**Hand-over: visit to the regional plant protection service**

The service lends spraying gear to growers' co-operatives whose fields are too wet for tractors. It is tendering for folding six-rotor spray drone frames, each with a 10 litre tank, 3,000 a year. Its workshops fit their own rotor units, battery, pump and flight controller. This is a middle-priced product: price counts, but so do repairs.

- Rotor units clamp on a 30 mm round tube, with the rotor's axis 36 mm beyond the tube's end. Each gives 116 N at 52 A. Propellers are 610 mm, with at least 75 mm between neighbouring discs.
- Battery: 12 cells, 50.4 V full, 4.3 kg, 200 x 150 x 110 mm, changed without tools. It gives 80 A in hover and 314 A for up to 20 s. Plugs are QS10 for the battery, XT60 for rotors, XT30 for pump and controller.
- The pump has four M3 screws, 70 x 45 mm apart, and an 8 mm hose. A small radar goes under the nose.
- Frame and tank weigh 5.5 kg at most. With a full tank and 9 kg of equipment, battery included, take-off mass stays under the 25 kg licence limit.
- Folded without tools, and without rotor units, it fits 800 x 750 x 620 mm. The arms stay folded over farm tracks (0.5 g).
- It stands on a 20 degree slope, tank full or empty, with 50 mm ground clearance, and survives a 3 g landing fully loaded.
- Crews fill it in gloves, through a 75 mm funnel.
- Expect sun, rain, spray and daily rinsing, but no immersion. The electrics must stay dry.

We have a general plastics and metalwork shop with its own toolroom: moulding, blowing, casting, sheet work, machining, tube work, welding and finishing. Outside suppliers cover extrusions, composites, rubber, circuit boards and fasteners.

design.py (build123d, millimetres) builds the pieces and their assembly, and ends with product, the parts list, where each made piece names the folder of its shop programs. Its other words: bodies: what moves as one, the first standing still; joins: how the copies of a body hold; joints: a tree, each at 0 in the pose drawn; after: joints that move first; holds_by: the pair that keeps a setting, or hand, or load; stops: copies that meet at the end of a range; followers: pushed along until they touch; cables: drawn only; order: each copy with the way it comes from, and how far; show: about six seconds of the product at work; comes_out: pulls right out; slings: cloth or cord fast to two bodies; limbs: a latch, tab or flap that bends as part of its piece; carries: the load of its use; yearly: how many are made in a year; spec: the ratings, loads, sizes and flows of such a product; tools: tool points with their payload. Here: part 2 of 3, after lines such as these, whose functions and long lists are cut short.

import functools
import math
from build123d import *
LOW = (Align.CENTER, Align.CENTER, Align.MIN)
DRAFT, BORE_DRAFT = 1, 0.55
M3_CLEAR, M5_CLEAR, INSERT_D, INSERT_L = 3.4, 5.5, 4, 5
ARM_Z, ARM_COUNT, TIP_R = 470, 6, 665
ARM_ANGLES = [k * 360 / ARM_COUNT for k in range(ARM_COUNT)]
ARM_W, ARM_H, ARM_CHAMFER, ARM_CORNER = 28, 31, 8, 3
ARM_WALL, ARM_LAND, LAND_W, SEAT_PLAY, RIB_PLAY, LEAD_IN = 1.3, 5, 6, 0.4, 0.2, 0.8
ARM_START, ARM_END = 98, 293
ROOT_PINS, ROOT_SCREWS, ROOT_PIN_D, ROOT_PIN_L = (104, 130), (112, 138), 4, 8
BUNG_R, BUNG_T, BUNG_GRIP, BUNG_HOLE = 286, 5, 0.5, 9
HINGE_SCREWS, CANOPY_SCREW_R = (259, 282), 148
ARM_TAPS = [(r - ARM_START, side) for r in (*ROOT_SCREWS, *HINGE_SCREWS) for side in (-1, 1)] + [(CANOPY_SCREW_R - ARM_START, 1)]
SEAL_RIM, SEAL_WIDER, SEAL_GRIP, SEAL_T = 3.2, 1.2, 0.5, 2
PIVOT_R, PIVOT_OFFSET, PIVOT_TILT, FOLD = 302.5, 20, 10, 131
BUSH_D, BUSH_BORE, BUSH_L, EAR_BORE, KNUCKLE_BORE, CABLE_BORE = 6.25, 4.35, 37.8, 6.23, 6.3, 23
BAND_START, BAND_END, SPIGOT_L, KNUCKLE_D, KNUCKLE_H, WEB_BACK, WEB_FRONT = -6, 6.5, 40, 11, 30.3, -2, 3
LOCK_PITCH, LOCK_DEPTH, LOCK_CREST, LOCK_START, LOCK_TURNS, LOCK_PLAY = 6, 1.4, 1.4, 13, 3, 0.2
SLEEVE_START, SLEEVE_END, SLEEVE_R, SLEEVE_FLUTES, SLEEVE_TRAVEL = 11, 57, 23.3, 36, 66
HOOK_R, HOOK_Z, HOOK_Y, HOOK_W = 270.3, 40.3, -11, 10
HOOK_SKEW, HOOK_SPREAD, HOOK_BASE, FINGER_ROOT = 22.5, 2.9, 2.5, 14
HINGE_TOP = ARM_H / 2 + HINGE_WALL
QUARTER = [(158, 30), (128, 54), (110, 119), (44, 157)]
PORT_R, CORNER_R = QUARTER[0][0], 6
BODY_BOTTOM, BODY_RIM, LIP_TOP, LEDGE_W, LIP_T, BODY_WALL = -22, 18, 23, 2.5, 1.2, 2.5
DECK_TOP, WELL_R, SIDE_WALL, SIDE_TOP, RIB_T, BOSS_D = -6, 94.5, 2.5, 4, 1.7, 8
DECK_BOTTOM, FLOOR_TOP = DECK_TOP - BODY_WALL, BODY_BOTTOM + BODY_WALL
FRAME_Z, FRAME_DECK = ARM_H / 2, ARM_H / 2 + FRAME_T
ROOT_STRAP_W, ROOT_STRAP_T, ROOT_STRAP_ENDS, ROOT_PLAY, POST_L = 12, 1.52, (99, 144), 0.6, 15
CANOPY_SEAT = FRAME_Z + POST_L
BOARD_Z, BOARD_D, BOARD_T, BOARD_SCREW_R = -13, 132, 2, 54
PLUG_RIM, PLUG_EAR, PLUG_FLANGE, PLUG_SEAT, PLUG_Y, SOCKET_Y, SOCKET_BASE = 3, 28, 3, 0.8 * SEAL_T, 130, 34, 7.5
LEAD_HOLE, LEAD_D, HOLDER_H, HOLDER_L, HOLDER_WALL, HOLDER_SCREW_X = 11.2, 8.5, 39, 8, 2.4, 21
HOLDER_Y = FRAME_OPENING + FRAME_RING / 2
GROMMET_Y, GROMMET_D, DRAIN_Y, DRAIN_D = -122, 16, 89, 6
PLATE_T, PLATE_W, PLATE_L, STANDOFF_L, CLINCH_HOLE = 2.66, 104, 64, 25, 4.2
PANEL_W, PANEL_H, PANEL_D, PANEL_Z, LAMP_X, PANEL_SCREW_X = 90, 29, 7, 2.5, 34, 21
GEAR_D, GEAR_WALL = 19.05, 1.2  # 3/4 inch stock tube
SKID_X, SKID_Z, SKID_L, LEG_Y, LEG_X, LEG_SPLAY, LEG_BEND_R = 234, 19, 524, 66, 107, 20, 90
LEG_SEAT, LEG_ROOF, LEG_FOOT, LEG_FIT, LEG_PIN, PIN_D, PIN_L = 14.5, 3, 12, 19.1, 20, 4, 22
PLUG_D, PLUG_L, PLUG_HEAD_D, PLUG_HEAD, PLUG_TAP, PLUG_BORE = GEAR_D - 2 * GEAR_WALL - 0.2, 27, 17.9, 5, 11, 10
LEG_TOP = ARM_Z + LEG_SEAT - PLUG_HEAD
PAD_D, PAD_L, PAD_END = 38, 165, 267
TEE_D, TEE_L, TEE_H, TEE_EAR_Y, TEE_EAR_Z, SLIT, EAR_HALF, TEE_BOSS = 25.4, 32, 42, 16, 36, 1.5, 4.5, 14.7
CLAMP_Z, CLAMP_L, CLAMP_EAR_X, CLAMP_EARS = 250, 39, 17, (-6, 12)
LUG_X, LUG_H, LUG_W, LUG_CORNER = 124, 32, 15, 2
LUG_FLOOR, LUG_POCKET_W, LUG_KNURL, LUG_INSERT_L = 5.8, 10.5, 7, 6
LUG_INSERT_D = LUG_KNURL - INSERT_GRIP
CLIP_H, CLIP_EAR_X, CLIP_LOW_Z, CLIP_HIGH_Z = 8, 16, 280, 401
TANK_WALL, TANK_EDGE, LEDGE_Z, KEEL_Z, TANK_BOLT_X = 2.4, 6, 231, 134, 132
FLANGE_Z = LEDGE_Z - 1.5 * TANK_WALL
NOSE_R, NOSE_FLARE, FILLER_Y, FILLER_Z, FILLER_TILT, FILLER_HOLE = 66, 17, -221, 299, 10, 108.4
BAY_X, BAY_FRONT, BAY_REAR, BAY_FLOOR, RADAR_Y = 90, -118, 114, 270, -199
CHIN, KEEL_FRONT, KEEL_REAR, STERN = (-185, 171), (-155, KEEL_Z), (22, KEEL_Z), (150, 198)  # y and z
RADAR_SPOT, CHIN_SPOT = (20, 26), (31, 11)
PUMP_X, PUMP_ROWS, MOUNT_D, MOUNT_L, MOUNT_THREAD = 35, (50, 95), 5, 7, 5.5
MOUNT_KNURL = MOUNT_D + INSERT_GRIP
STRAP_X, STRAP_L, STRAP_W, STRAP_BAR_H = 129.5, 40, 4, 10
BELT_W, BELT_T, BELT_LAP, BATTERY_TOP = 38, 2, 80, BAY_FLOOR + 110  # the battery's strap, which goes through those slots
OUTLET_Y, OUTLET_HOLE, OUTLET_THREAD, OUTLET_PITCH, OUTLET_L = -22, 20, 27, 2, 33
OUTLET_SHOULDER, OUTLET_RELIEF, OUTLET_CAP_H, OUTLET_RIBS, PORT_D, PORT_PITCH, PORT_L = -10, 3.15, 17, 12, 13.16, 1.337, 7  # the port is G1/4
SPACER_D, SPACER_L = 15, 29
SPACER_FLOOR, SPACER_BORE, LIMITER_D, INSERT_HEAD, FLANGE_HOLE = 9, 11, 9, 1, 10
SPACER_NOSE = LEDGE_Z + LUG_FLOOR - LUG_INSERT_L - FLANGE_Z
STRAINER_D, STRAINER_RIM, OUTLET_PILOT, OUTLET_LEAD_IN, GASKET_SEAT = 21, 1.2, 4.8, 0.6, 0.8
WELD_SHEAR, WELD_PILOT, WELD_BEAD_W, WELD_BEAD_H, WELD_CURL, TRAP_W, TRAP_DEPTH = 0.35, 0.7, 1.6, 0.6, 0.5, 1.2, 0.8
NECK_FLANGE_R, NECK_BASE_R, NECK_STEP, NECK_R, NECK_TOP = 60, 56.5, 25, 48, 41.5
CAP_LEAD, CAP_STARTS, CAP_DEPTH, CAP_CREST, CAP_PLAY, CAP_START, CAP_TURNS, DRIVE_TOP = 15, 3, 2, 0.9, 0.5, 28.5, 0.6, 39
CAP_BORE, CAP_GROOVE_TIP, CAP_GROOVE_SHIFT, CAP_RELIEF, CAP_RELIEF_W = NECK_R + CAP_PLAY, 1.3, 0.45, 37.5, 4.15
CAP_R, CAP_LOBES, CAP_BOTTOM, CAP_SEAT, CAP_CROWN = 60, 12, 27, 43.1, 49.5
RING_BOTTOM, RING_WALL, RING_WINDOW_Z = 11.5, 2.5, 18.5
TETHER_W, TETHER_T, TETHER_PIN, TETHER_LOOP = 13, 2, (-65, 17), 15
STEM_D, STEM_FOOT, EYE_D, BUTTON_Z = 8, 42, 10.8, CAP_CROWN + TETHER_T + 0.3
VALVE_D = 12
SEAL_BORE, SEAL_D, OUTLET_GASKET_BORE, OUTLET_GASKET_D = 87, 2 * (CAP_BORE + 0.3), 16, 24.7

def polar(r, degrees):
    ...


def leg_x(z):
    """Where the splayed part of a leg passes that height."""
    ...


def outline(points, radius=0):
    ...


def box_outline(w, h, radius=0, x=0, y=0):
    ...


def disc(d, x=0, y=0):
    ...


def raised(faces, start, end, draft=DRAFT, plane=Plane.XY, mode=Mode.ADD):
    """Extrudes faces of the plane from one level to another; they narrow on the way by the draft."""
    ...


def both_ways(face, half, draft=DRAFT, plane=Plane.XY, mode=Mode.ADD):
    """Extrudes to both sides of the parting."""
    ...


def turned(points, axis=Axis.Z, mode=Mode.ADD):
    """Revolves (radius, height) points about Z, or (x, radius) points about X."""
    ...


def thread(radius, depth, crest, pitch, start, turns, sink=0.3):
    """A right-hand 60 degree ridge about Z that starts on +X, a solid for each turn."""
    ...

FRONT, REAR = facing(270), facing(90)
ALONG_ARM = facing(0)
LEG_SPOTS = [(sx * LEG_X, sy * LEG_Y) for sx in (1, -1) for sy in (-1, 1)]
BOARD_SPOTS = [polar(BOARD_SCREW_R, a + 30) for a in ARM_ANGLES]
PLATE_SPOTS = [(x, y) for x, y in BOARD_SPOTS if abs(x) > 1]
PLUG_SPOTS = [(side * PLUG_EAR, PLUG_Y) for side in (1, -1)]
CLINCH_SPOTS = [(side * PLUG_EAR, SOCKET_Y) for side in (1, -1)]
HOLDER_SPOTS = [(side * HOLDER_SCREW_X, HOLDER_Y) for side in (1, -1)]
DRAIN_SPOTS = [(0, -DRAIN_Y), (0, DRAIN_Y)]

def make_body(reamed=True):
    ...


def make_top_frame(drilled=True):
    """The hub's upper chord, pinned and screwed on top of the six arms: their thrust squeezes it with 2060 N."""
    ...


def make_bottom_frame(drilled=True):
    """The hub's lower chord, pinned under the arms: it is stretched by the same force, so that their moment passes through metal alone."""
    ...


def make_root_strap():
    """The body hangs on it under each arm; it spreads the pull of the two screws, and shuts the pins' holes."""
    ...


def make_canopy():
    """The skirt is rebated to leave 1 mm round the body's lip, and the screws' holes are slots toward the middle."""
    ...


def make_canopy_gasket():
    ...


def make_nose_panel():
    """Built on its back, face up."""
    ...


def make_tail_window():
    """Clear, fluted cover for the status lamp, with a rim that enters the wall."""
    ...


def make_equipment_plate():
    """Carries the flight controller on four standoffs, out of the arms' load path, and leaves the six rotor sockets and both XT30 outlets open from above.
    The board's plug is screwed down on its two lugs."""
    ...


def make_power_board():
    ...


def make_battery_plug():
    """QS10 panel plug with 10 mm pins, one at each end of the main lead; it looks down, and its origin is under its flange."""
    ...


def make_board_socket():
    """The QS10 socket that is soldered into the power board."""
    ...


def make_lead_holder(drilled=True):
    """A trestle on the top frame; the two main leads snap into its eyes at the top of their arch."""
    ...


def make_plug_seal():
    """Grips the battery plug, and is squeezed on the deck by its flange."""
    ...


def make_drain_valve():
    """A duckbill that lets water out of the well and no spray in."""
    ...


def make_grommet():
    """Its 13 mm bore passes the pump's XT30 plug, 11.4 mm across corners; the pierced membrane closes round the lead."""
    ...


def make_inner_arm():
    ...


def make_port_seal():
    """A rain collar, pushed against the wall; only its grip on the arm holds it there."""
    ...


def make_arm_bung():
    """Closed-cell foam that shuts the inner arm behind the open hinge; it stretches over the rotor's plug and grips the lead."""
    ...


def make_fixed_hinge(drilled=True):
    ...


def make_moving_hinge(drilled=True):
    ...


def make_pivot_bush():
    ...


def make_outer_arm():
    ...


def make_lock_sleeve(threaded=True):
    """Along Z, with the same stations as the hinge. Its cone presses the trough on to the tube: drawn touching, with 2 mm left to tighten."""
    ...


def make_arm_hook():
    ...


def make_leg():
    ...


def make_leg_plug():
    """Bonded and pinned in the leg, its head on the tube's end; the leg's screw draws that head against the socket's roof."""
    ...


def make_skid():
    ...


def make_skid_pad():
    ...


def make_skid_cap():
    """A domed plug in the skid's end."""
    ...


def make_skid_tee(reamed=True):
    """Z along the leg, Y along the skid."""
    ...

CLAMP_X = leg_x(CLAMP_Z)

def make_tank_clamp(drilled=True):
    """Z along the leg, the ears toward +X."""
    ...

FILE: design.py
@functools.cache
def make_lead_clip(drilled=True):
    """A slit ring with an open eye for an 8 mm hose or a lead."""
    with BuildSketch() as shape:
        Circle(GEAR_D / 2 + 2.2)
        add(box_outline(11, 7.5, 1, CLIP_EAR_X - 1.5))
        with Locations((-16, 0)):
            Circle(6)
            Circle(4, mode=Mode.SUBTRACT)
        add(outline([(-16, -2.6), (-23, -4), (-23, 4), (-16, 2.6)]), mode=Mode.SUBTRACT)
        Circle(GEAR_D / 2 + 0.03, mode=Mode.SUBTRACT)
        add(box_outline(20, SLIT, x=15), mode=Mode.SUBTRACT)
    with BuildPart() as clip:
        both_ways(shape.sketch.face(), CLIP_H / 2, 0.6)
        if drilled:
            both_ways(disc(M3_CLEAR, CLIP_EAR_X - 0.5), 5, 0, Plane.XZ, Mode.SUBTRACT)
    return clip.part


def make_tank_spacer():
    """Its nose passes through the tank's flange and seats on the insert's end, so that the bolt's preload stays in metal; the flange lies on its shoulder."""
    r, nose, bore, pocket = SPACER_D / 2, LIMITER_D / 2, M5_CLEAR / 2, SPACER_BORE / 2
    with BuildPart() as spacer:
        turned([(bore, SPACER_NOSE), (nose - 0.3, SPACER_NOSE), (nose, SPACER_NOSE - 0.3), (nose, 0), (r - 0.3, 0), (r, -0.3), (r, 0.5 - SPACER_L), (r - 0.5, -SPACER_L),
                (pocket, -SPACER_L), (pocket, -SPACER_FLOOR), (bore, -SPACER_FLOOR)])
    return spacer.part


def make_tank_insert():
    """Its head lies on top of the lug's floor, and the tank hangs on that. It is laid in the pocket, and drawn in hot on a threaded mandrel from below."""
    with BuildPart() as insert:
        turned([(2.5, INSERT_HEAD), (LIMITER_D / 2, INSERT_HEAD), (LIMITER_D / 2, 0), (LUG_INSERT_D / 2, 0), (LUG_INSERT_D / 2, -LUG_INSERT_L), (2.5, -LUG_INSERT_L)])
    return insert.part


# ---------------------------------------------------------------- tank

FILLER = Plane((0, FILLER_Y, FILLER_Z), (1, 0, 0), (0, *polar(1, 90 + FILLER_TILT)))


def underside(a, b):
    """The tank's face that runs from one (y, z) point to another: its origin at the first, its y toward the second, its normal outward."""
    along = (Vector(0, *b) - Vector(0, *a)).normalized()
    return Plane((0, *a), (-1, 0, 0), Vector(-1, 0, 0).cross(along)).location


# Inserts for the buyer's equipment: two in the nose's recess and two under the chin for a radar, four under the stern for the pump's feet
RADAR_FACE = (RADAR_Y - 4, 226), (RADAR_Y, 180)
MOUNTS = [face * Pos(side * x, y) for face, x, y in ((underside(*RADAR_FACE), *RADAR_SPOT), (underside(CHIN, KEEL_FRONT), *CHIN_SPOT),
                                                     *((underside(KEEL_REAR, STERN), PUMP_X, y) for y in PUMP_ROWS)) for side in (1, -1)]


def level(z):
    return (0, 0, z), (1, 0, z), (0, 1, z)


def across(a, b):
    """The facet through two (y, z) points that runs across the tank."""
    return (0, *a), (1, *a), (0, *b)


def lengthwise(a, b):
    """The facet through two (x, z) points that runs along the tank."""
    return (a[0], 0, a[1]), (a[0], 1, a[1]), (b[0], 0, b[1])


def faceted(inside, facets, radius, inset, blank=None, mirrored=True):
    """A block bounded by facets, each through three corners, with round edges and all faces moved inward."""
    with BuildPart() as core:
        add(blank or Solid.make_box(900, 900, 900, Plane((-450, -450, -200))))
        for side in (1, -1)[:1 + mirrored]:
            for corners in facets:
                a, b, c = (Vector(side * x, y, z) for x, y, z in corners)
                normal = (b - a).cross(c - a).normalized()
                normal *= math.copysign(1, normal.dot(a - Vector(*inside)))
                if side > 0 or abs(normal.X) > 0.001:
                    split(bisect_by=Plane(a - normal * radius, z_dir=normal), keep=Keep.BOTTOM)
        offset(amount=radius - inset, kind=Kind.ARC)
    return core.part


def nose_blank():
    r = NOSE_R - TANK_EDGE
    x, y = polar(r, -NOSE_FLARE)
    wide = x + 130 * math.tan(math.radians(NOSE_FLARE))
    with BuildPart() as blank:
        with BuildSketch(FILLER.offset(-TANK_EDGE)):
            with BuildLine():
                ThreePointArc((-x, y), (0, -r), (x, y))
                Polyline((x, y), (wide, y + 130), (-wide, y + 130), (-x, y))
            make_face()
        extrude(amount=-200)
    return blank.part


def scallop(inset):
    """Room for a clamp in the +x side, on the plane of the ledge."""
    with BuildPart() as room:
        with Locations((150, 0, LEDGE_Z - inset)):
            Cone(30 + inset, 32 + inset, 90, align=LOW)
        fillet(room.edges().filter_by(GeomType.CIRCLE).sort_by(Axis.Z)[0], 2 + inset)
    return room.part


def mount_boss(inset):
    """The room of a blind insert; the wall is blown round it unbroken, and inside it runs out in a flare."""
    r, top = MOUNT_D / 2 + inset, -MOUNT_L - inset
    with BuildPart() as boss:
        raised(disc(2 * r), 0.5, top, 0)
        if inset:
            fillet(boss.edges().sort_by(Axis.Z)[0], inset + 0.4)
            raised(disc(2 * (r + 1)), 0.3 - inset, -1 - inset, 45)
    return boss.part


def make_mount_insert():
    with BuildPart() as insert:
        raised(disc(MOUNT_D), 0, -MOUNT_L, 0)
        raised(disc(3), 0, -MOUNT_THREAD, 0, mode=Mode.SUBTRACT)
    return insert.part


@functools.cache
def tank_form(inset):
    """The tank as a solid, all its faces moved inward."""
    belt_front, belt_low, belt_rear, chin, keel_front = (133, -160, LEDGE_Z), (132, -158, 201), (133, 148, LEDGE_Z), (69, *CHIN), (56, *KEEL_FRONT)
    cheek, rear_slope = (66, *CHIN), across(KEEL_REAR, STERN)
    belly = faceted((0, 0, 200), [
        level(KEEL_Z), lengthwise((132, 201), (58, KEEL_Z)), across(CHIN, KEEL_FRONT), (belt_low, chin, keel_front), rear_slope,
        level(292), lengthwise((133, LEDGE_Z), (132, 201)), lengthwise((133, LEDGE_Z), (112, 292)),
        (belt_front, belt_low, (75, -186, LEDGE_Z)), (belt_front, (110, -123, 289), (78, -179, 248)),
        (belt_rear, (132, 147, 201), (57, 196, LEDGE_Z)), (belt_rear, (110, 131, 285), (57, 196, LEDGE_Z)), across((204, LEDGE_Z), (178, 292))], TANK_EDGE, inset)
    rim = [level(204), lengthwise((141.5, LEDGE_Z), (141, 213)), lengthwise((141, 217), (132, 206)), ((141.5, -120, LEDGE_Z), (141, -120, 213), (126, -141, LEDGE_Z)),
           ((141.5, 104, LEDGE_Z), (141, 104, 213), (128, 143, LEDGE_Z)), across((-143, LEDGE_Z), (-142, 213)), across((146, LEDGE_Z), (145, 213))]
    ledge = faceted((0, 0, 222), [*rim, level(LEDGE_Z)], 5, inset)
    cove = faceted((0, 0, 222), [*rim, level(242), lengthwise((136, LEDGE_Z), (127, 238))], 5, inset)
    tail = faceted((0, 160, 250), [
        level(298), lengthwise((56, LEDGE_Z), (54.5, 288)), lengthwise((56, 286), (45, 298)), across((100, 200), (100, 300)), across((186, 298), (209, 250)), across((210, LEDGE_Z), (209, 250)),
        rear_slope], TANK_EDGE, inset)
    with BuildPart() as nose:
        add(faceted((0, -200, 250), [across((-280, 245), CHIN), (cheek, (45, -165, 155), (84, -150, 200)), level(160), across((-108, 200), (-108, 300)), across((-158, 310), (-118, 299)),
                                     (cheek, (84, -172, 250), (67, -232, 240))], TANK_EDGE, inset, nose_blank()))
        scoop = faceted((120, -180, 310), [lengthwise((67, 275), (63, 305)), ((66, -232, 273), (82, -172, 250), (66, -140, 288)), level(350),
                                           lengthwise((200, 0), (200, 1)), across((-300, 0), (-300, 1)), across((-60, 0), (-60, 1))], 3, -inset, mirrored=False)
        add([scoop, scoop.mirror(Plane.YZ)], mode=Mode.SUBTRACT)
    # Battery bay with two grooves, a way for the strap and one for the lead
    hollows = [faceted((0, 0, 290), [level(BAY_FLOOR), level(340), lengthwise((BAY_X, BAY_FLOOR), (BAY_X + 5, 292)), across((BAY_FRONT + 4, BAY_FLOOR), (BAY_FRONT, 292)),
                                     across((BAY_REAR, BAY_FLOOR), (BAY_REAR + 5, 292))], 8, -inset),
               faceted((0, 150, 300), [level(286), level(340), lengthwise((13, 286), (22, 298)), across((100, 0), (100, 1)), across((230, 0), (230, 1))], 4, -inset)]
    # Recess for a radar under the nose
    hollows.append(faceted((0, -220, 200), [level(150), across(*RADAR_FACE), across((RADAR_Y, 226), (-266, 234)), across((-300, 0), (-300, 1)),
                                            ((50, RADAR_Y, 180), (38, RADAR_Y, 226), (24, -266, 234))], 4, -inset))
    sides = [faceted((35, 0, 275), [level(BAY_FLOOR - 10), level(290), lengthwise((23, BAY_FLOOR - 10), (20, BAY_FLOOR)), lengthwise((47, BAY_FLOOR - 10), (50, BAY_FLOOR)),
                                    across((-88, BAY_FLOOR - 10), (-92, BAY_FLOOR)), across((66, BAY_FLOOR - 10), (70, BAY_FLOOR))], 4, -inset, mirrored=False),
             faceted((110, -50, 300), [level(285), level(340), lengthwise((66, 275), (62, 305)), lengthwise((160, 0), (160, 1)), across((-165, 0), (-165, 1)), across((16, 285), (26, 292))], 3, -inset, mirrored=False),
             faceted((140, 0, 260), [level(LEDGE_Z), level(340), lengthwise((125, LEDGE_Z), (120, 292)), lengthwise((170, 0), (170, 1)), across((-LEG_Y, 0), (-LEG_Y, 1)),
                                     across((LEG_Y, 0), (LEG_Y, 1))], 2, -inset, mirrored=False),
             *[Pos(0, y, 0) * scallop(inset) for y in (-LEG_Y, LEG_Y)]]
    # Under the bolts the two walls are pinched into a solid flange; the battery's strap goes through a slot and round a hollow bar
    for y, half, x, z in ((-LEG_Y, 11, 123, FLANGE_Z), (LEG_Y, 11, 123, FLANGE_Z), (0, STRAP_L / 2 + 2, STRAP_X - STRAP_W / 2 - 0.5, LEDGE_Z - STRAP_BAR_H)):
        sides.append(faceted((140, y, 210), [level(z), level(150), lengthwise((x, z), (x - 1, 200)), lengthwise((170, 0), (170, 1)),
                                             across((y - half, z), (y - half - 2, 200)), across((y + half, z), (y + half + 2, 200))], 1, -inset, mirrored=False))
    with BuildPart() as slot:
        raised(box_outline(STRAP_W + 2 * inset, STRAP_L + 2 * inset, 1.5 + inset, STRAP_X), LEDGE_Z + 1, LEDGE_Z - STRAP_BAR_H - 1, 2)
    sides.append(slot.part)
    with BuildPart() as tank:
        for block in (belly, ledge, cove, tail, nose.part):
            add(block)
        add(hollows, mode=Mode.SUBTRACT)
        for hollow in sides:
            add([hollow, hollow.mirror(Plane.YZ)], mode=Mode.SUBTRACT)
        add([mount * mount_boss(inset) for mount in MOUNTS], mode=Mode.SUBTRACT)
    return tank.part


@functools.cache
def make_tank(cut=True):
    with BuildPart() as tank:
        add(tank_form(0))
        add(tank_form(TANK_WALL), mode=Mode.SUBTRACT)
        if cut:
            raised(disc(FILLER_HOLE), 1, -TANK_WALL - 1, 0, FILLER, Mode.SUBTRACT)
            raised(disc(OUTLET_HOLE, 0, OUTLET_Y), KEEL_Z - 1, KEEL_Z + TANK_WALL + 1, 0, mode=Mode.SUBTRACT)
            for x, y in LEG_SPOTS:
                raised(disc(FLANGE_HOLE, math.copysign(TANK_BOLT_X, x), y), FLANGE_Z - 1, LEDGE_Z + 1, 0, mode=Mode.SUBTRACT)
    return tank.part


def make_battery_strap():
    """Drawn closed on the buyer's battery. Each half is threaded through its own eye round the tank's bar, and they overlap on top."""
    low, near, far = LEDGE_Z - STRAP_BAR_H, STRAP_X - BELT_T / 2, STRAP_X + BELT_T / 2
    lap, top = BELT_LAP / 2, BATTERY_TOP + BELT_T
    outside = [(144, low - BELT_T), (144, 227.9), (76.3, top), (lap, top), (lap, top + BELT_T)]
    inside = [(near, low - 10), (near, LEDGE_Z + BELT_T), (139.6, LEDGE_Z + BELT_T), (75, BATTERY_TOP)]
    eye = [(far, low), (142, low), (142, 226.5), (140, LEDGE_Z), (far, LEDGE_Z)]
    with BuildPart() as belt:
        raised(outline(outside + [(-x, z) for x, z in outside[::-1]]), -BELT_W / 2, BELT_W / 2, 0, Plane.XZ)
        raised(outline(inside + [(-x, z) for x, z in inside[::-1]]), -BELT_W, BELT_W, 0, Plane.XZ, Mode.SUBTRACT)
        for side in (1, -1):
            raised(outline([(side * x, z) for x, z in eye]), -BELT_W, BELT_W, 0, Plane.XZ, Mode.SUBTRACT)
    return belt.part


def weld_seat(hole, rim, welded, way=1):
    """A neck's outline from the end of its spigot to the rim of its flange. As moulded, a pilot enters the tank's hole, the spigot behind it is 0.35 mm a side too large,
    and a bead stands on the flange. Both melt as the neck is spun home: the bead's flash fills the groove beside it, and the spigot's curls out behind the tank's wall."""
    r, trap, behind = hole / 2, rim - 0.9, -TANK_WALL - 0.1
    if welded:
        curl = [(r - 0.4, -TANK_WALL), (r - 0.2, behind - WELD_CURL), (r + WELD_CURL, behind - WELD_CURL), (r + 1.5 * WELD_CURL, behind), (r, behind)]
        return [(x, way * z) for x, z in (*curl, (r, 0), (rim, 0))]
    pilot = [(r - 0.4, -TANK_WALL), (r, WELD_PILOT / 2 - TANK_WALL)]
    bead = trap - TRAP_W - 0.2
    stock = [(r + WELD_SHEAR, WELD_PILOT - TANK_WALL), (r + WELD_SHEAR, 0), (bead - WELD_BEAD_W, 0), (bead - WELD_BEAD_W / 2 - 0.2, -WELD_BEAD_H),
             (bead - WELD_BEAD_W / 2 + 0.2, -WELD_BEAD_H), (bead, 0), (trap - TRAP_W, 0), (trap - TRAP_W, TRAP_DEPTH), (trap, TRAP_DEPTH), (trap, 0), (rim, 0)]
    return [(x, way * z) for x, z in (*pilot, *stock)]


def neck_ridge():
    """One of the neck's thread starts; both its ends run out in a ramp."""
    with BuildPart() as ridge:
        add(thread(NECK_R, CAP_DEPTH, CAP_CREST, CAP_LEAD, CAP_START, CAP_TURNS))
        for turns, side in ((0, 1), (CAP_TURNS, -1)):
            ramp = outline([(NECK_R - 0.1, -side), (NECK_R + 3.5, -side), (NECK_R + 3.5, 10 * side)])
            raised(Rot(0, 0, 360 * turns) * ramp, NECK_STEP, NECK_TOP, 0, mode=Mode.SUBTRACT)
    return ridge.part


@functools.cache
def make_filler_neck(welded=True):
    """It is spun by the four ribs in its mouth."""
    low, bore = RING_WINDOW_Z - 2.55, FILLER_HOLE / 2 - 1.8
    with BuildPart() as catches:  # they snap into the ring's windows
        turned([(NECK_BASE_R - 1, low), (NECK_BASE_R + 0.7, low), (NECK_BASE_R + 0.7, low + 2), (NECK_BASE_R - 1, low + 8)])
        raised(box_outline(200, 22), 0, NECK_STEP, 0, mode=Mode.INTERSECT)
    with BuildPart() as neck:
        turned([(bore, -TANK_WALL), *weld_seat(FILLER_HOLE, NECK_FLANGE_R, welded), (NECK_FLANGE_R, 2), (NECK_BASE_R + 0.8, 3.5), (NECK_BASE_R + 0.8, RING_BOTTOM),
                (NECK_BASE_R, RING_BOTTOM + 0.1), (NECK_BASE_R, NECK_STEP - 0.5), (NECK_R, NECK_STEP + 0.5), (NECK_R, NECK_TOP - 1.2), (NECK_R - 2, NECK_TOP), (NECK_R - 3, NECK_TOP),
                (NECK_R - 3.05, DRIVE_TOP), (NECK_R - 2.7, NECK_STEP - 2.3), (bore - 0.4, NECK_STEP - 3.3)])
        for k in range(4):
            raised(Rot(0, 0, 90 * k) * box_outline(4.5, 3, x=NECK_R - 4), DRIVE_TOP, NECK_STEP)
        with PolarLocations(0, CAP_STARTS):
            add(neck_ridge())
        add(catches.part)
    return neck.part

@functools.cache
def make_filler_cap(threaded=True):
    """Three starts set it level on the neck; the flanks overlap by 1.5 mm."""
    bore, root = CAP_BORE, CAP_BORE + CAP_DEPTH
    with BuildSketch() as grip:
        with BuildLine():
            for k in range(CAP_LOBES):
                a = 360 / CAP_LOBES * k
                ThreePointArc(polar(CAP_R, a - 8), polar(CAP_R + 0.3, a), polar(CAP_R, a + 8))
                ThreePointArc(polar(CAP_R, a + 8), polar(CAP_R - 1.2, a + 15), polar(CAP_R, a + 22))
        make_face()
    with BuildPart() as cap:
        turned([(STEM_D / 2, STEM_FOOT), (VALVE_D / 2, STEM_FOOT), (VALVE_D / 2 + 0.2, STEM_FOOT + 0.7), (VALVE_D / 2 + 0.02, STEM_FOOT + 2),
                (VALVE_D / 2 + 0.1, CAP_CROWN - 2.4), (14, CAP_CROWN - 2.4), (43, CAP_SEAT), (bore, CAP_SEAT), (bore + 0.16, CAP_BOTTOM + 1), (bore + 1.2, CAP_BOTTOM),
                (root + 2.2, CAP_BOTTOM), (root + 2.5, CAP_SEAT), (CAP_R - 3.7, CAP_SEAT - 1), (CAP_R - 3.3, CAP_BOTTOM), (CAP_R + 2, CAP_BOTTOM), (CAP_R + 2, 43.6),
                (49, 46.4), (47.5, 45.3), (43, 45.5), (14, CAP_CROWN), (STEM_D / 2 + 0.1, CAP_CROWN)])
        raised(grip.sketch.face(), CAP_BOTTOM, CAP_CROWN + 1, mode=Mode.INTERSECT)
        with BuildPart(mode=Mode.PRIVATE) as rib:
            both_ways(outline([(17, 48), (44, 44.5), (43, 46.5), (18, 49.8)]), 0.8, 0, Plane.XZ)
        with PolarLocations(0, 3, 90):
            add(rib.part)
        raised([disc(3, *polar(CAP_R - 8, 90 + 72 * k)) for k in range(5)], CAP_CROWN, 45.2, mode=Mode.SUBTRACT)
        if threaded:
            raised(disc(2 * root + 0.1), CAP_RELIEF, CAP_RELIEF + CAP_RELIEF_W, 0, mode=Mode.SUBTRACT)
            for k in range(CAP_STARTS):
                groove, = thread(bore, CAP_DEPTH, CAP_GROOVE_TIP, CAP_LEAD, CAP_START + CAP_GROOVE_SHIFT - CAP_LEAD / CAP_STARTS, 1)
                add(Rot(0, 0, 360 / CAP_STARTS * k) * groove, mode=Mode.SUBTRACT)
    return cap.part


def make_cap_seal():
    """30 Shore A: a hand's 3.5 N m press the neck's narrow lip a fifth into it."""
    with BuildPart() as seal:
        turned([(SEAL_BORE / 2, -SEAL_T), (SEAL_D / 2, -SEAL_T), (SEAL_D / 2, 0), (SEAL_BORE / 2, 0)])
    return seal.part


def make_vent_button():
    """Holds the tether's eye on the cap and lets air in; its bead snaps under the cap."""
    top = BUTTON_Z
    with BuildPart() as button:
        turned([(1.3, STEM_FOOT - 2), (STEM_D / 2 - 0.4, STEM_FOOT - 2), (STEM_D / 2 + 0.32, STEM_FOOT - 0.2), (STEM_D / 2 + 0.32, STEM_FOOT),
                (STEM_D / 2 - 0.02, STEM_FOOT), (STEM_D / 2 + 0.08, CAP_CROWN), (5, CAP_CROWN + 0.02), (5.1, top), (15, top + 0.2), (15, top + 1.2), (13, top + 2), (1, top + 2.8)])
    return button.part


def make_vent_valve():
    """Stretched over the bead of the cap's boss; it lets air in and no liquid out."""
    r = VALVE_D / 2
    with BuildPart() as valve:
        turned([(0, 30), (0.8, 30), (r - 0.2, 39), (r + 1.2, 40.8), (r + 1.2, 46), (r - 0.2, 46), (r - 0.2, STEM_FOOT), (4.6, STEM_FOOT), (4.6, 39.5), (0, 31.5)])
    return valve.part


def ring_window(side):
    with BuildPart() as window:
        raised(box_outline(30, 6, 2.9, y=RING_WINDOW_Z), side * (NECK_BASE_R + 35), side * 50, 0.6, Plane.YZ)
    return window.part


@functools.cache
def make_neck_ring(drilled=True):
    y, z = TETHER_PIN
    with BuildPart() as ring:
        raised(disc(2 * (NECK_BASE_R + RING_WALL) + 0.3), RING_BOTTOM, NECK_STEP, 0.6)
        raised([box_outline(3, 13.5, 0, side * (TETHER_W / 2 + 1.5), y + 2) for side in (1, -1)], RING_BOTTOM, z + 5, 0.6)
        raised(disc(2 * NECK_BASE_R + 0.4), RING_BOTTOM, NECK_STEP, BORE_DRAFT, mode=Mode.SUBTRACT)
        add([ring_window(1), ring_window(-1)], mode=Mode.SUBTRACT)
        if drilled:
            both_ways(disc(M3_CLEAR, y, z), 12, 0, Plane.YZ, Mode.SUBTRACT)
    return ring.part


@functools.cache
def make_tether():
    y, z = TETHER_PIN
    top, far = CAP_CROWN + TETHER_T / 2, y - 12
    with BuildPart() as tether:
        with BuildSketch(Plane.YZ):
            with BuildLine() as path:
                Polyline((-8, top), (-16, top), (far, z + 2 * TETHER_LOOP))
                ThreePointArc((far, z + 2 * TETHER_LOOP), (far - TETHER_LOOP, z + TETHER_LOOP), (far, z))
                Line((far, z), (y, z))
                offset(amount=TETHER_T / 2)
            make_face()
            with Locations(TETHER_PIN):
                Circle(3.8)
                Circle(1.6, mode=Mode.SUBTRACT)
        extrude(amount=TETHER_W / 2, both=True)
        raised(disc(27), CAP_CROWN, CAP_CROWN + TETHER_T, 0)
        raised(disc(EYE_D), CAP_CROWN, CAP_CROWN + TETHER_T, 0, mode=Mode.SUBTRACT)
    return tether.part


def make_outlet_neck(threaded=True, welded=True):
    """It is spun by the four ribs under its flange."""
    r = OUTLET_THREAD / 2
    nose = [(r, OUTLET_SHOULDER), (r, OUTLET_PILOT + OUTLET_LEAD_IN - OUTLET_L), (r - 1.4, OUTLET_PILOT - OUTLET_L), (r - 1.4, -OUTLET_L)] if threaded else [(r + 0.45, OUTLET_SHOULDER), (r + 0.1, -OUTLET_L)]
    with BuildPart() as neck:
        turned([(8, TANK_WALL), *weld_seat(OUTLET_HOLE, 17, welded, -1), (16.97, -2.5), (r + 0.8, -2.5), (r + 0.6, OUTLET_SHOULDER),
                *nose, (STRAINER_D / 2 + 0.15, -OUTLET_L), (STRAINER_D / 2 + 0.1, STRAINER_RIM - OUTLET_L), (9.9, STRAINER_RIM - OUTLET_L), (9.6, -5), (8.1, -1)])
        for k in range(4):
            raised(Rot(0, 0, 45 + 90 * k) * box_outline(3.4, 2.4, x=15), -2, -7)
    return neck.part


def make_outlet_cap(threaded=True):
    r = OUTLET_THREAD / 2
    if threaded:
        bore = [(r, OUTLET_CAP_H - 0.4), (r, GASKET_SEAT + OUTLET_RELIEF), (r + 0.2, GASKET_SEAT + OUTLET_RELIEF), (r + 0.2, GASKET_SEAT), (r - 1.09, GASKET_SEAT),
                (r - 1.1, 0), (PORT_D / 2, 0), (PORT_D / 2, -PORT_L)]
    else:
        bore = [(r - 0.9, OUTLET_CAP_H - 1.3), (r - 1.1, 0), (5.7, 0), (5.6, -PORT_L)]
    with BuildPart() as cap:
        turned([(r + 0.4, OUTLET_CAP_H), *bore, (9.3, -PORT_L), (9.5, -3), (15.3, -3), (16.3, -2), (16.6, OUTLET_CAP_H)])
        for k in range(OUTLET_RIBS):  # a grip for wet fingers
            raised(Rot(0, 0, 360 / OUTLET_RIBS * k) * box_outline(3.4, 2.6, 1, 17), OUTLET_CAP_H, -1)
    return cap.part


def make_outlet_gasket():
    with BuildPart() as gasket:
        turned([(OUTLET_GASKET_BORE / 2, 0), (OUTLET_GASKET_D / 2, 0), (OUTLET_GASKET_D / 2, SEAL_T), (OUTLET_GASKET_BORE / 2, SEAL_T)])
    return gasket.part


def make_strainer():
    """Its rim lies in the neck's mouth, so that the gasket seals on the neck itself."""
    with BuildPart() as strainer:
        turned([(7.8, 0), (STRAINER_D / 2, 0), (STRAINER_D / 2, STRAINER_RIM), (9.6, STRAINER_RIM), (9.6, 2), (9, 2), (6, 28), (0, 28), (0, 26.8), (4.9, 26.8)])
        with Locations([Rot(0, 0, 30 * k) * Pos(0, 0, 3) for k in range(6)]):
            Box(20, 0.8, 22, align=LOW, mode=Mode.SUBTRACT)
    return strainer.part


def make_outlet_elbow():
    """Push-in elbow, G1/4 to 8 mm hose."""
    with BuildPart() as elbow:
        raised(disc(PORT_D), 0, 6.5, 0)
        raised(hexagon(17), 0, -6, 0)
        raised(disc(13), -6, -29, 0)
        raised(disc(14.5, 0, -22), 0, 21, 0, Plane.YZ)
        raised(disc(15, 0, -22), 21, 24, 0, Plane.YZ)
        both_ways(box_outline(12, 10, 3, 9, -13), 2, 0, Plane.XZ)
        both_ways(disc(3.2, 11, -11.5), 2, 0, Plane.XZ, Mode.SUBTRACT)
        raised(disc(8), 6.5, -25, 0, mode=Mode.SUBTRACT)
        raised(disc(8, 0, -22), 0, 24, 0, Plane.YZ, Mode.SUBTRACT)
    return elbow.part


# ---------------------------------------------------------------- standard parts

def hexagon(flats):
    return outline([polar(flats / math.sqrt(3), 60 * k) for k in range(6)])


def make_cap_screw(d, length):
    """ISO 4762."""
    head, key = {2: (3.8, 1.5), 3: (5.5, 2.5), 4: (7, 3), 5: (8.5, 4)}[d]
    with BuildPart() as screw:
        turned([(0, -length), (d * 0.38, -length), (d / 2, d * 0.12 - length), (d / 2, 0), (head / 2, 0), (head / 2, d * 0.9), (head * 0.45, d), (0, d)])
        raised(hexagon(key), d, d * 0.45, 0, mode=Mode.SUBTRACT)
    return screw.part


def make_button_screw(d, length):
    """ISO 7380."""
    head, high, key = {3: (5.7, 1.65, 2), 4: (7.6, 2.2, 2.5), 5: (9.5, 2.75, 3)}[d]
    with BuildPart() as screw:
        turned([(0, -length), (d * 0.38, -length), (d / 2, d * 0.12 - length), (d / 2, 0), (head / 2, 0), (head / 2, high * 0.15), (head * 0.45, high * 0.4), (head * 0.22, high), (0, high)])
        raised(hexagon(key), high, high * 0.35, 0, mode=Mode.SUBTRACT)
    return screw.part


def make_nut(d, locking=False):
    """ISO 4032, or ISO 10511 with its nylon ring."""
    flats, high, whole = {2: (4, 1.6, 0), 3: (5.5, 2.4, 4), 4: (7, 3.2, 5)}[d]
    with BuildPart() as nut:
        raised(hexagon(flats), 0, high, 0)
        if locking:
            raised(disc(flats * 0.94), high, whole, 14)
        raised(disc(d), 0, max(high, whole), 0, mode=Mode.SUBTRACT)
    return nut.part


def make_ring(outside, bore, start, end):
    """Washers and inserts."""
    with BuildPart() as ring:
        turned([(bore / 2, start), (outside / 2, start), (outside / 2, end), (bore / 2, end)])
    return ring.part


def make_standoff(length):
    with BuildPart() as standoff:
        raised(hexagon(5), 0, length, 0)
        raised(disc(3), 0, -6, 0)
        raised(disc(3), length, length - 8, 0, mode=Mode.SUBTRACT)
    return standoff.part


def make_clinch_nut():
    with BuildPart() as nut:
        turned([(1.5, -0.9), (CLINCH_HOLE / 2, -0.9), (CLINCH_HOLE / 2, 0), (3.15, 0), (3.15, 1.5), (1.5, 1.5)])
    return nut.part


def make_spring_pin(d, length):
    """ISO 8752, as it sits in its hole."""
    with BuildPart() as pin:
        turned([(0.3 * d, 0), (d / 2 - 0.2, 0), (d / 2, -0.7), (d / 2, 0.7 - length), (d / 2 - 0.2, -length), (0.3 * d, -length)])
        raised(box_outline(0.4, d, y=d / 2), 0, -length, 0, mode=Mode.SUBTRACT)
    return pin.part


def make_dowel(d, length):
    with BuildPart() as dowel:
        Cylinder(d / 2, length, align=LOW)
        chamfer(dowel.edges().filter_by(GeomType.CIRCLE), d / 10)
    return dowel.part


# ---------------------------------------------------------------- places

HUB = Pos(0, 0, ARM_Z)
ARMS = [HUB * Rot(0, 0, a) for a in ARM_ANGLES]
HINGES = [arm * Pos(PIVOT_R, 0, 0) * Rot(PIVOT_TILT, 0, 0) for arm in ARMS]
PIVOTS = [hinge * Pos(0, PIVOT_OFFSET, 0) for hinge in HINGES]
HOOKS = [arm * Pos(HOOK_R, 0, HINGE_TOP) for arm in ARMS]
OVER = Rot(180, 0, 0)
SIDES = [(x / LEG_X, y) for x, y in LEG_SPOTS]  # right front, right rear, left front, left rear
LEG_TOPS = [Pos(s * LEG_X, y, LEG_TOP) * Rot(0, 0, 90 - 90 * s) for s, y in SIDES]
TEES = [Pos(s * SKID_X, y, SKID_Z) * Rot(0, 0, 90 - 90 * s) * Rot(0, -LEG_SPLAY, 0) for s, y in SIDES]
CLAMPS = [Pos(s * CLAMP_X, y, CLAMP_Z) * Rot(0, 0, 90 - 90 * s) * Rot(0, -LEG_SPLAY, 0) for s, y in SIDES]
CLIPS = [place for s in (1, -1) for place in (Pos(s * leg_x(CLIP_LOW_Z), LEG_Y, CLIP_LOW_Z) * Rot(0, 0, 90 - 90 * s) * Rot(0, -LEG_SPLAY, 0),
                                             Pos(s * LEG_X, LEG_Y, CLIP_HIGH_Z) * Rot(0, 0, 90 - 90 * s))]
FORWARD, OUTWARD = Rot(90, 0, 0), Rot(0, 90, 0)  # turn a screw's head to -y, and to +x
TEE_EARS = [tee * Pos(0, y, TEE_EAR_Z) * OUTWARD for tee in TEES for y in (-TEE_EAR_Y, TEE_EAR_Y)]
CLAMP_SCREWS = [Pos((clamp * Pos(CLAMP_EAR_X, 0, z)).position) * FORWARD for clamp in CLAMPS for z in CLAMP_EARS]
CLIP_SCREWS = [Pos((clip * Pos(CLIP_EAR_X - 0.5, 0, 0)).position) * FORWARD for clip in CLIPS]
TANK_BOLTS = [Pos(s * TANK_BOLT_X, y, 0) for s, y in SIDES]
WALL_LEAN = (BODY_RIM - PANEL_Z) * math.tan(math.radians(DRAFT))
NOSE = HUB * Pos(0, WALL_LEAN - QUARTER[3][1], PANEL_Z) * Rot(90 + DRAFT, 0, 0)
TAIL = HUB * Pos(0, QUARTER[3][1], BODY_RIM) * Rot(-DRAFT, 0, 0) * Pos(0, 0, -BODY_RIM) * REAR.location
NECK = FILLER.location
RING_PIN = NECK * Pos(0, *TETHER_PIN) * OUTWARD
OUTLET = Pos(0, OUTLET_Y, KEEL_Z)
OUTLET_FLOOR = -OUTLET_L - 0.85 * SEAL_T
BOARD_TOP = BOARD_Z + BOARD_T
PLATE_Z = BOARD_TOP + STANDOFF_L
PLUG = HUB * Pos(0, PLUG_Y, DECK_TOP + PLUG_SEAT)
BOARD_PLUG = HUB * Pos(0, SOCKET_Y, PLATE_Z + PLATE_T)
HOLDER = HUB * Pos(0, HOLDER_Y, FRAME_DECK)


def up(z):
    return Pos(0, 0, z)


if __name__ == "__main__":
    inner_arm, outer_arm, port_seal, hook = make_inner_arm(), make_outer_arm(), make_port_seal(), make_arm_hook()
    fixed_hinge, moving_hinge, sleeve, bush = make_fixed_hinge(), make_moving_hinge(), make_lock_sleeve(), make_pivot_bush()
    leg, leg_plug, skid, pad, tee = make_leg(), make_leg_plug(), make_skid(), make_skid_pad(), make_skid_tee()
    clamp, clip, spacer = make_tank_clamp(), make_lead_clip(), make_tank_spacer()
    button_6, button_8, button_10, button_12, button_14, button_35 = (make_button_screw(3, length) for length in (6, 8, 10, 12, 14, 35))
    leg_screw, root_pin, clinch_nut = make_button_screw(5, 14), make_spring_pin(ROOT_PIN_D, ROOT_PIN_L), make_clinch_nut()
    panel_screw, canopy_screw, ring_screw, pivot_bolt, tank_bolt = (make_cap_screw(*size) for size in ((2, 10), (3, 6), (3, 25), (4, 45), (5, 20)))
    nut_2, nut_3, nut_4 = make_nut(2), make_nut(3, True), make_nut(4, True)
    washer, leg_washer, dowel = make_ring(9, 4.3, 0, 0.8), make_ring(15, 5.3, 0, 1.2), make_dowel(PIN_D, PIN_L)
    insert, tank_insert, mount_insert = make_ring(INSERT_D, 3, -INSERT_L, 0), make_tank_insert(), make_mount_insert()
    standoff, post, strap, plug = make_standoff(STANDOFF_L), make_standoff(POST_L), make_root_strap(), make_battery_plug()
    bung, drain_valve, skid_cap = make_arm_bung(), make_drain_valve(), make_skid_cap()
    assembly = Compound(children=[
        HUB * make_body(),  # Body-1
        HUB * up(FRAME_Z) * make_top_frame(),  # Top frame-1
        HUB * up(-FRAME_DECK) * make_bottom_frame(),  # Bottom frame-1
        HUB * make_canopy(),  # Canopy-1
        HUB * up(BODY_RIM) * make_canopy_gasket(),  # Canopy gasket-1
        NOSE * make_nose_panel(),  # Nose panel-1
        TAIL * make_tail_window(),  # Tail window-1
        HUB * up(BOARD_Z) * make_power_board(),  # Power board-1
        *[HUB * Pos(x, y, BOARD_TOP) * standoff for x, y in PLATE_SPOTS],  # Standoff
        HUB * up(PLATE_Z) * make_equipment_plate(),  # Equipment plate-1
        *[HUB * Pos(x, y, PLATE_Z) * OVER * clinch_nut for x, y in CLINCH_SPOTS],  # Plate nut
        HUB * Pos(0, SOCKET_Y, BOARD_TOP) * make_board_socket(),  # Board socket-1
        BOARD_PLUG * plug,  # Board plug-1
        PLUG * plug,  # Battery plug-1
        PLUG * up(-PLUG_SEAT) * make_plug_seal(),  # Plug seal-1
        *[PLUG * Pos(side * PLUG_EAR, 0, PLUG_FLANGE) * button_8 for side in (1, -1)],  # Plug screw
        *[BOARD_PLUG * Pos(side * PLUG_EAR, 0, PLUG_FLANGE) * button_8 for side in (1, -1)],  # Plug screw
        HOLDER * make_lead_holder(),  # Lead holder-1
        *[HUB * Pos(x, y, FRAME_DECK + HOLDER_WALL) * button_10 for x, y in HOLDER_SPOTS],  # Holder screw
        *[HUB * Pos(x, y, FRAME_Z) * OVER * nut_3 for x, y in HOLDER_SPOTS],  # Holder nut
        *[HUB * Pos(x, y, FLOOR_TOP) * drain_valve for x, y in DRAIN_SPOTS],  # Drain valve
        HUB * Pos(0, GROMMET_Y, DECK_TOP) * make_grommet(),  # Grommet-1
        *[HUB * Pos(x, y, BOARD_Z) * insert for x, y in BOARD_SPOTS],  # Insert
        *[HUB * Pos(x, y, DECK_TOP + PLUG_SEAT) * insert for x, y in PLUG_SPOTS],  # Insert
        *[arm * turn * Pos(r, 0, FRAME_DECK) * root_pin for turn in (OVER, Rot()) for arm in ARMS for r in ROOT_PINS],  # Root pin
        *[arm * Pos(r, 0, FRAME_DECK) * button_8 for arm in ARMS for r in ROOT_SCREWS],  # Frame screw
        *[arm * Pos(CANOPY_SCREW_R, 0, FRAME_Z) * post for arm in ARMS],  # Canopy post
        *[arm * Pos(CANOPY_SCREW_R, 0, CANOPY_SEAT + 2) * canopy_screw for arm in ARMS],  # Canopy screw
        *[HUB * Pos(x, y, PLATE_Z + PLATE_T) * button_8 for x, y in PLATE_SPOTS],  # Plate screw
        *[HUB * Pos(x, y, BOARD_TOP) * button_6 for x, y in BOARD_SPOTS if (x, y) not in PLATE_SPOTS],  # Board screw
        *[NOSE * Pos(x, 0, 3) * panel_screw for x in (-PANEL_SCREW_X, PANEL_SCREW_X)],  # Panel screw
        *[NOSE * Pos(x, 0, -3.75) * OVER * nut_2 for x in (-PANEL_SCREW_X, PANEL_SCREW_X)],  # Panel nut
        *[arm * Pos(ARM_START, 0, 0) * inner_arm for arm in ARMS],  # Inner arm
        *[arm * Pos(PORT_R - 0.35, 0, BODY_RIM) * Rot(0, DRAFT, 0) * up(-BODY_RIM) * ALONG_ARM.location * port_seal for arm in ARMS],  # Port seal
        *[arm * up(BODY_BOTTOM - ROOT_STRAP_T) * strap for arm in ARMS],  # Root strap
        *[arm * Pos(r, 0, BODY_BOTTOM - ROOT_STRAP_T) * OVER * button_14 for arm in ARMS for r in ROOT_SCREWS],  # Root screw
        *[arm * Pos(BUNG_R, 0, 0) * ALONG_ARM.location * bung for arm in ARMS],  # Arm bung
        *[hinge * fixed_hinge for hinge in HINGES],  # Fixed hinge
        *[arm * OVER * Pos(r, 0, HINGE_TOP) * button_8 for arm in ARMS for r in HINGE_SCREWS],  # Hinge screw
        *[place * hook for place in HOOKS],  # Arm hook
        *[arm * Pos(r, 0, HINGE_TOP + HOOK_BASE) * button_12 for arm in ARMS for r in HINGE_SCREWS],  # Hook screw
        *[pivot * bush for pivot in PIVOTS],  # Pivot bush
        *[pivot * turn * up(BUSH_L / 2) * washer for pivot in PIVOTS for turn in (Rot(), OVER)],  # Pivot washer
        *[pivot * up(BUSH_L / 2 + 0.8) * pivot_bolt for pivot in PIVOTS],  # Pivot bolt
        *[pivot * OVER * up(BUSH_L / 2 + 0.8) * nut_4 for pivot in PIVOTS],  # Pivot nut
        *[hinge * moving_hinge for hinge in HINGES],  # Moving hinge
        *[hinge * Pos(BAND_END, 0, 0) * outer_arm for hinge in HINGES],  # Outer arm
        *[hinge * ALONG_ARM.location * sleeve for hinge in HINGES],  # Lock sleeve
        *[top * leg for top in LEG_TOPS],  # Leg
        *[top * up(PLUG_HEAD) * leg_plug for top in LEG_TOPS],  # Leg plug
        *[top * Pos(0, PIN_L / 2, PLUG_HEAD - LEG_PIN) * FORWARD * dowel for top in LEG_TOPS],  # Leg pin
        *[top * up(PLUG_HEAD + LEG_ROOF) * leg_washer for top in LEG_TOPS],  # Leg washer
        *[top * up(PLUG_HEAD + LEG_ROOF + 1.2) * leg_screw for top in LEG_TOPS],  # Leg screw
        *[Pos(s * SKID_X, 0, SKID_Z) * Rot(0, -s * LEG_SPLAY, 0) * skid for s in (1, -1)],  # Skid
        *[Pos(s * SKID_X, e * (PAD_END - PAD_L), SKID_Z) * Rot(-90 * e, 0, 0) * pad for s in (1, -1) for e in (-1, 1)],  # Skid pad
        *[Pos(s * SKID_X, e * SKID_L / 2, SKID_Z) * Rot(-90 * e, 0, 0) * skid_cap for s in (1, -1) for e in (-1, 1)],  # Skid cap
        *[place * tee for place in TEES],  # Skid tee
        *[place * OUTWARD * up(TEE_BOSS) * button_35 for place in TEES],  # Skid screw
        *[place * OUTWARD * OVER * up(TEE_BOSS) * nut_3 for place in TEES],  # Skid nut
        *[ear * up(EAR_HALF) * button_14 for ear in TEE_EARS],  # Tee screw
        *[ear * OVER * up(EAR_HALF) * nut_3 for ear in TEE_EARS],  # Tee nut
        *[place * clamp for place in CLAMPS],  # Tank clamp
        *[ear * up(EAR_HALF) * button_14 for ear in CLAMP_SCREWS],  # Clamp screw
        *[ear * OVER * up(EAR_HALF) * nut_3 for ear in CLAMP_SCREWS],  # Clamp nut
        *[place * clip for place in CLIPS],  # Lead clip
        *[ear * up(3.75) * button_12 for ear in CLIP_SCREWS],  # Clip screw
        *[ear * OVER * up(3.75) * nut_3 for ear in CLIP_SCREWS],  # Clip nut
        Pos() * make_tank(),  # Tank-1
        Pos() * make_battery_strap(),  # Battery strap-1
        *[mount * mount_insert for mount in MOUNTS],  # Mount insert
        *[bolt * up(FLANGE_Z) * spacer for bolt in TANK_BOLTS],  # Tank spacer
        *[bolt * up(FLANGE_Z - SPACER_FLOOR) * OVER * tank_bolt for bolt in TANK_BOLTS],  # Tank bolt
        *[bolt * up(LEDGE_Z + LUG_FLOOR) * tank_insert for bolt in TANK_BOLTS],  # Tank insert
        NECK * make_filler_neck(),  # Filler neck-1
        NECK * make_filler_cap(),  # Filler cap-1
        NECK * up(CAP_SEAT) * make_cap_seal(),  # Cap seal-1
        NECK * make_vent_button(),  # Vent button-1
        NECK * make_vent_valve(),  # Vent valve-1
        NECK * make_neck_ring(),  # Neck ring-1
        NECK * make_tether(),  # Tether-1
        RING_PIN * up(TETHER_W / 2 + 3) * ring_screw,  # Ring screw-1
        RING_PIN * OVER * up(TETHER_W / 2 + 3) * nut_3,  # Ring nut-1
        OUTLET * make_outlet_neck(),  # Outlet neck-1
        OUTLET * up(-OUTLET_L) * make_strainer(),  # Strainer-1
        OUTLET * up(OUTLET_FLOOR) * make_outlet_gasket(),  # Outlet gasket-1
        OUTLET * up(OUTLET_FLOOR) * make_outlet_cap(),  # Outlet cap-1
        OUTLET * up(OUTLET_FLOOR - PORT_L) * make_outlet_elbow(),  # Outlet elbow-1
    ])


# ---------------------------------------------------------------- product

def point(place, x=0, y=0, z=0):
    return [round(v, 3) for v in (place * Pos(x, y, z)).position]


def way(place, x=0, y=0, z=0):
    return [round(v, 6) for v in ((place * Pos(x, y, z)).position - place.position).normalized()]


def copies(name, *numbers):
    return [f"{name}-{n}" for n in numbers]


def made(name, material, finish, **more):
    return {name: {"folder": name.lower().replace(" ", "_"), "material": material, "finish": finish, **more}}


def bought(size, *names, **more):
    return {name: {"bought": size, **more} for name in names}


def tapped(d, pitch, start, end, male=False):
    return {"male": male, "d": d, "pitch": pitch, "from": start, "to": end}


def standoffs(name, length, grams):
    return bought(f"hexagon standoff M3 x {length}, male and female", name, material="aluminium 6061-T6", finish=ANODISED, grams=grams,
                  threads=[tapped(3, 0.5, [0, 0, 0], [0, 0, -6], True), tapped(3, 0.5, [0, 0, length], [0, 0, length - 8])])


def put(names, side=None, travel=40, **more):
    step = {"put": [names] if isinstance(names, str) else names, **more}
    return step | {"from": side, "travel": travel} if side else step


def group(name, *steps):
    return {"group": name, "steps": list(steps)}


UP, DOWN, AHEAD, BEHIND = [0, 0, 1], [0, 0, -1], [0, -1, 0], [0, 1, 0]
NUMBERS = range(1, ARM_COUNT + 1)
LEGS = range(1, 5)
FINGERS = [f"Arm hook-finger {n}" for n in NUMBERS]
NYLON, PPS, BLACK, STEEL, ANODISED = "PA6-GF30", "PPS-GF40", "#2c2c2e plastic", "stainless steel", "black anodised"
UNLOCKED = SLEEVE_TRAVEL / LOCK_PITCH * 360
CAP_OPEN = 300


def arm_steps(n):
    """An arm is built on the bench, then pushed into its port, pinned to the bottom frame and screwed from below."""
    arm, hinge = ARMS[n - 1], HINGES[n - 1]
    out, back, top, under = way(arm, 1), way(arm, -1), way(hinge, z=1), way(hinge, z=-1)
    return [group(f"tube {n}", put(f"Moving hinge-{n}"), put(f"Outer arm-{n}", out, 50)),
            group(f"arm {n}", put(f"Inner arm-{n}"), put(f"Arm bung-{n}", out, 15), put(f"Fixed hinge-{n}", out, 55), put(copies("Hinge screw", 2 * n - 1, 2 * n), DOWN),
                  put(f"Arm hook-{n}", UP), put(copies("Hook screw", 2 * n - 1, 2 * n), UP), put(f"Port seal-{n}", back, 70),
                  put(f"@tube {n}", way(hinge, y=1), 60), put(f"Pivot bush-{n}", top, 45), put(f"Pivot washer-{2 * n - 1}", top), put(f"Pivot bolt-{n}", top, 55),
                  put(f"Pivot washer-{2 * n}", under), put(f"Pivot nut-{n}", under),
                  put(f"Lock sleeve-{n}", out, TIP_R - PIVOT_R, lead=LOCK_PITCH, at=point(hinge))),
            put(f"@arm {n}", out, 70), put(copies("Root pin", 2 * n - 1, 2 * n), DOWN), put(f"Root strap-{n}", DOWN), put(copies("Root screw", 2 * n - 1, 2 * n), DOWN)]

def gear_steps(side):
    """Two legs and their skid; side is 1 or 2."""
    front, rear = 2 * side - 1, 2 * side
    along, down, out, inward = way(TEES[front], z=1), way(TEES[front], z=-1), way(TEES[front], 1), way(TEES[front], -1)
    clamps = [group(f"clamp {n}", put(f"Tank clamp-{n}"), put(f"Tank insert-{n}", path=[[0, 0, LUG_INSERT_L + 1], [-LUG_W * SIDES[n - 1][0], 0, 0]])) for n in (front, rear)]
    legs = [group(f"leg {n}", put(f"Leg-{n}"), *([put(f"Lead clip-{rear}", UP, 100), put(f"Lead clip-{front}", down, 290)] if n == rear else []),
                  put(f"@clamp {n}", down, 270), put(f"Leg plug-{n}", UP), put(f"Leg pin-{n}", AHEAD)) for n in (front, rear)]
    ears = range(4 * side - 3, 4 * side + 1)
    return [*clamps, *legs,
            group(f"gear {side}", put(f"Skid-{side}"), put(f"Skid tee-{front}", AHEAD, 220), put(f"Skid tee-{rear}", BEHIND, 220),
                  put(copies("Skid screw", front, rear), out), put(copies("Skid nut", front, rear), inward),
                  put(f"Skid pad-{front}", AHEAD, 170), put(f"Skid pad-{rear}", BEHIND, 170), put(f"Skid cap-{front}", AHEAD), put(f"Skid cap-{rear}", BEHIND),
                  put(f"@leg {front}", along), put(f"@leg {rear}", along),
                  put(copies("Tee screw", *ears), out), put(copies("Tee nut", *ears), inward),
                  put(copies("Clamp screw", *ears) + copies("Clip screw", front, rear), AHEAD, 20), put(copies("Clamp nut", *ears) + copies("Clip nut", front, rear), BEHIND, 15)),
            put(f"@gear {side}", DOWN, 50), put(copies("Leg washer", front, rear), UP), put(copies("Leg screw", front, rear), UP)]


NECK_UP = way(NECK, z=1)
PAIRS = range(1, 2 * ARM_COUNT + 1)
BODY_INSERTS = copies("Insert", *range(1, len(BOARD_SPOTS + PLUG_SPOTS) + 1))
MOUNT_INSERTS = copies("Mount insert", *range(1, len(MOUNTS) + 1))
LOWER_PINS, UPPER_PINS = copies("Root pin", *PAIRS), copies("Root pin", *(n + len(PAIRS) for n in PAIRS))

product = {
    "name": "Six-arm folding spray drone frame, 10 litres",
    "yearly": 3000,
    "pieces": {
        **made("Top frame", "aluminium 6061-T6", ANODISED), **made("Bottom frame", "aluminium 6061-T6", ANODISED), **made("Root strap", "aluminium 6061-T6", ANODISED),
        **made("Body", NYLON, BLACK), **made("Canopy", "ASA", "#1746dc plastic"), **made("Canopy gasket", "silicone", "black rubber"),
        **made("Nose panel", "ASA", BLACK), **made("Tail window", "PC", "clear"), **made("Power board", "FR4", "black"),
        **made("Equipment plate", "aluminium 5052-H32", ANODISED), **made("Lead holder", NYLON, BLACK),
        **made("Inner arm", "aluminium 6063-T6", "dark grey anodised",
               threads=[tapped(3, 0.5, [x, 0, side * ARM_H / 2], [x, 0, side * (ARM_H / 2 - ARM_LAND)]) for x, side in ARM_TAPS]),
        **made("Port seal", "rubber EPDM", "black rubber"), **made("Plug seal", "rubber EPDM", "black rubber"), **made("Arm bung", "foam", "#2a2a2a foam"),
        **made("Fixed hinge", PPS, BLACK), **made("Moving hinge", NYLON, BLACK), **made("Lock sleeve", NYLON, BLACK), **made("Arm hook", NYLON, BLACK),
        **made("Pivot bush", "brass C360", "brass"),
        **made("Leg", "aluminium 6061-T6", ANODISED), **made("Skid", "aluminium 6061-T6", ANODISED),
        **made("Leg plug", "aluminium 6061-T6", "aluminium"), **made("Skid pad", "foam", "#2a2a2a foam"),
        **made("Skid tee", NYLON, BLACK), **made("Tank clamp", NYLON, BLACK), **made("Lead clip", "PA6", BLACK), **made("Tank spacer", "aluminium 6061-T6", ANODISED),
        **made("Tank", "HDPE", "#e9edf0 plastic"), **made("Filler neck", "HDPE", "#e9edf0 plastic", set=True), **made("Filler cap", "PP", BLACK),
        **made("Cap seal", "silicone", "white rubber"), **made("Vent button", "PP", BLACK), **made("Neck ring", "PP", BLACK), **made("Tether", "rubber EPDM", "black rubber"),
        **made("Outlet neck", "HDPE", "#e9edf0 plastic", set=True, threads=[tapped(OUTLET_THREAD, OUTLET_PITCH, [0, 0, OUTLET_PILOT + OUTLET_LEAD_IN - OUTLET_L], [0, 0, OUTLET_SHOULDER - 3], True)]),
        **made("Outlet cap", "PP", BLACK, threads=[tapped(OUTLET_THREAD, OUTLET_PITCH, [0, 0, OUTLET_CAP_H], [0, 0, GASKET_SEAT + OUTLET_RELIEF])]),
        **made("Outlet gasket", "silicone", "white rubber"),
        **bought(f"blind knurled heat-set insert M3, {MOUNT_KNURL} x {MOUNT_L}", "Mount insert", material="brass C360", finish="brass", grams=0.8, threads=[tapped(3, 0.5, [0, 0, 0], [0, 0, -MOUNT_THREAD])]),
        **bought(f"headed knurled heat-set insert M5, {LUG_KNURL} x {LUG_INSERT_L}", "Tank insert", material="brass C360", finish="brass", grams=1.3, threads=[tapped(5, 0.8, [0, 0, INSERT_HEAD], [0, 0, -LUG_INSERT_L])]),
        **bought("soft domed end plug for 3/4 inch tube", "Skid cap", material="TPE", finish="black plastic", grams=1.6),
        **bought("two-part rubberised hook-and-loop strap 38 x 2, a sewn eye at each end", "Battery strap", material="PA6", finish="black rubber", grams=25, set=True),
        **bought("slotted hat strainer, 21 mm flange", "Strainer", material="PP", finish="white plastic", grams=2),
        **bought("carbon fibre tube 30 x 28 x 356, 3K twill", "Outer arm", material="carbon fibre", finish="#38393b carbon fibre", grams=50),
        **bought("QS10 keyed anti-spark panel plug with screw flange, 50.4 V, 180 A steady, 400 A peak", "Battery plug", "Board plug", material="PA6", finish="black plastic", grams=40),
        **bought("QS10 keyed board socket, 50.4 V, 180 A steady, 400 A peak", "Board socket", material="PA6", finish="black plastic", grams=25),
        **bought("silicone duckbill valve for a 6 mm hole", "Drain valve", material="silicone", finish="black rubber", grams=0.2),
        **standoffs("Standoff", STANDOFF_L, 1.4), **standoffs("Canopy post", POST_L, 0.9),
        **bought("membrane grommet for a 16 mm hole", "Grommet", material="rubber EPDM", finish="black rubber", grams=0.7),
        **bought("silicone duckbill valve for a 12 mm spigot", "Vent valve", material="silicone", finish="white rubber", grams=0.5),
        **bought("push-in elbow G1/4 with O-ring, to 8 mm hose", "Outlet elbow", material="PBT-GF30", finish="black plastic", grams=16, threads=[tapped(PORT_D, PORT_PITCH, [0, 0, 0], [0, 0, 6.5], True)]),
        **bought("INSERT M3x5", "Insert"), **bought("CLINCH M3", "Plate nut", finish=STEEL), **bought("ISO2338 4x22", "Leg pin", finish=STEEL),
        **bought("slotted spring pin ISO 8752 4x8", "Root pin", material="stainless spring steel 301", finish=STEEL, grams=0.5),
        **bought("ISO7089 M4", "Pivot washer", finish=STEEL), **bought("large washer ISO 7093 M5", "Leg washer", material="stainless steel 304", finish=STEEL, grams=1.5),
        # Every screw without a lock nut gets medium threadlocker; those through ASA, the canopy's and the nose panel's, have a dry nylon patch in its place
        **bought("ISO7380 M3x6", "Board screw", finish=STEEL), **bought("ISO7380 M3x8", "Plate screw", "Plug screw", "Frame screw", "Hinge screw", finish=STEEL),
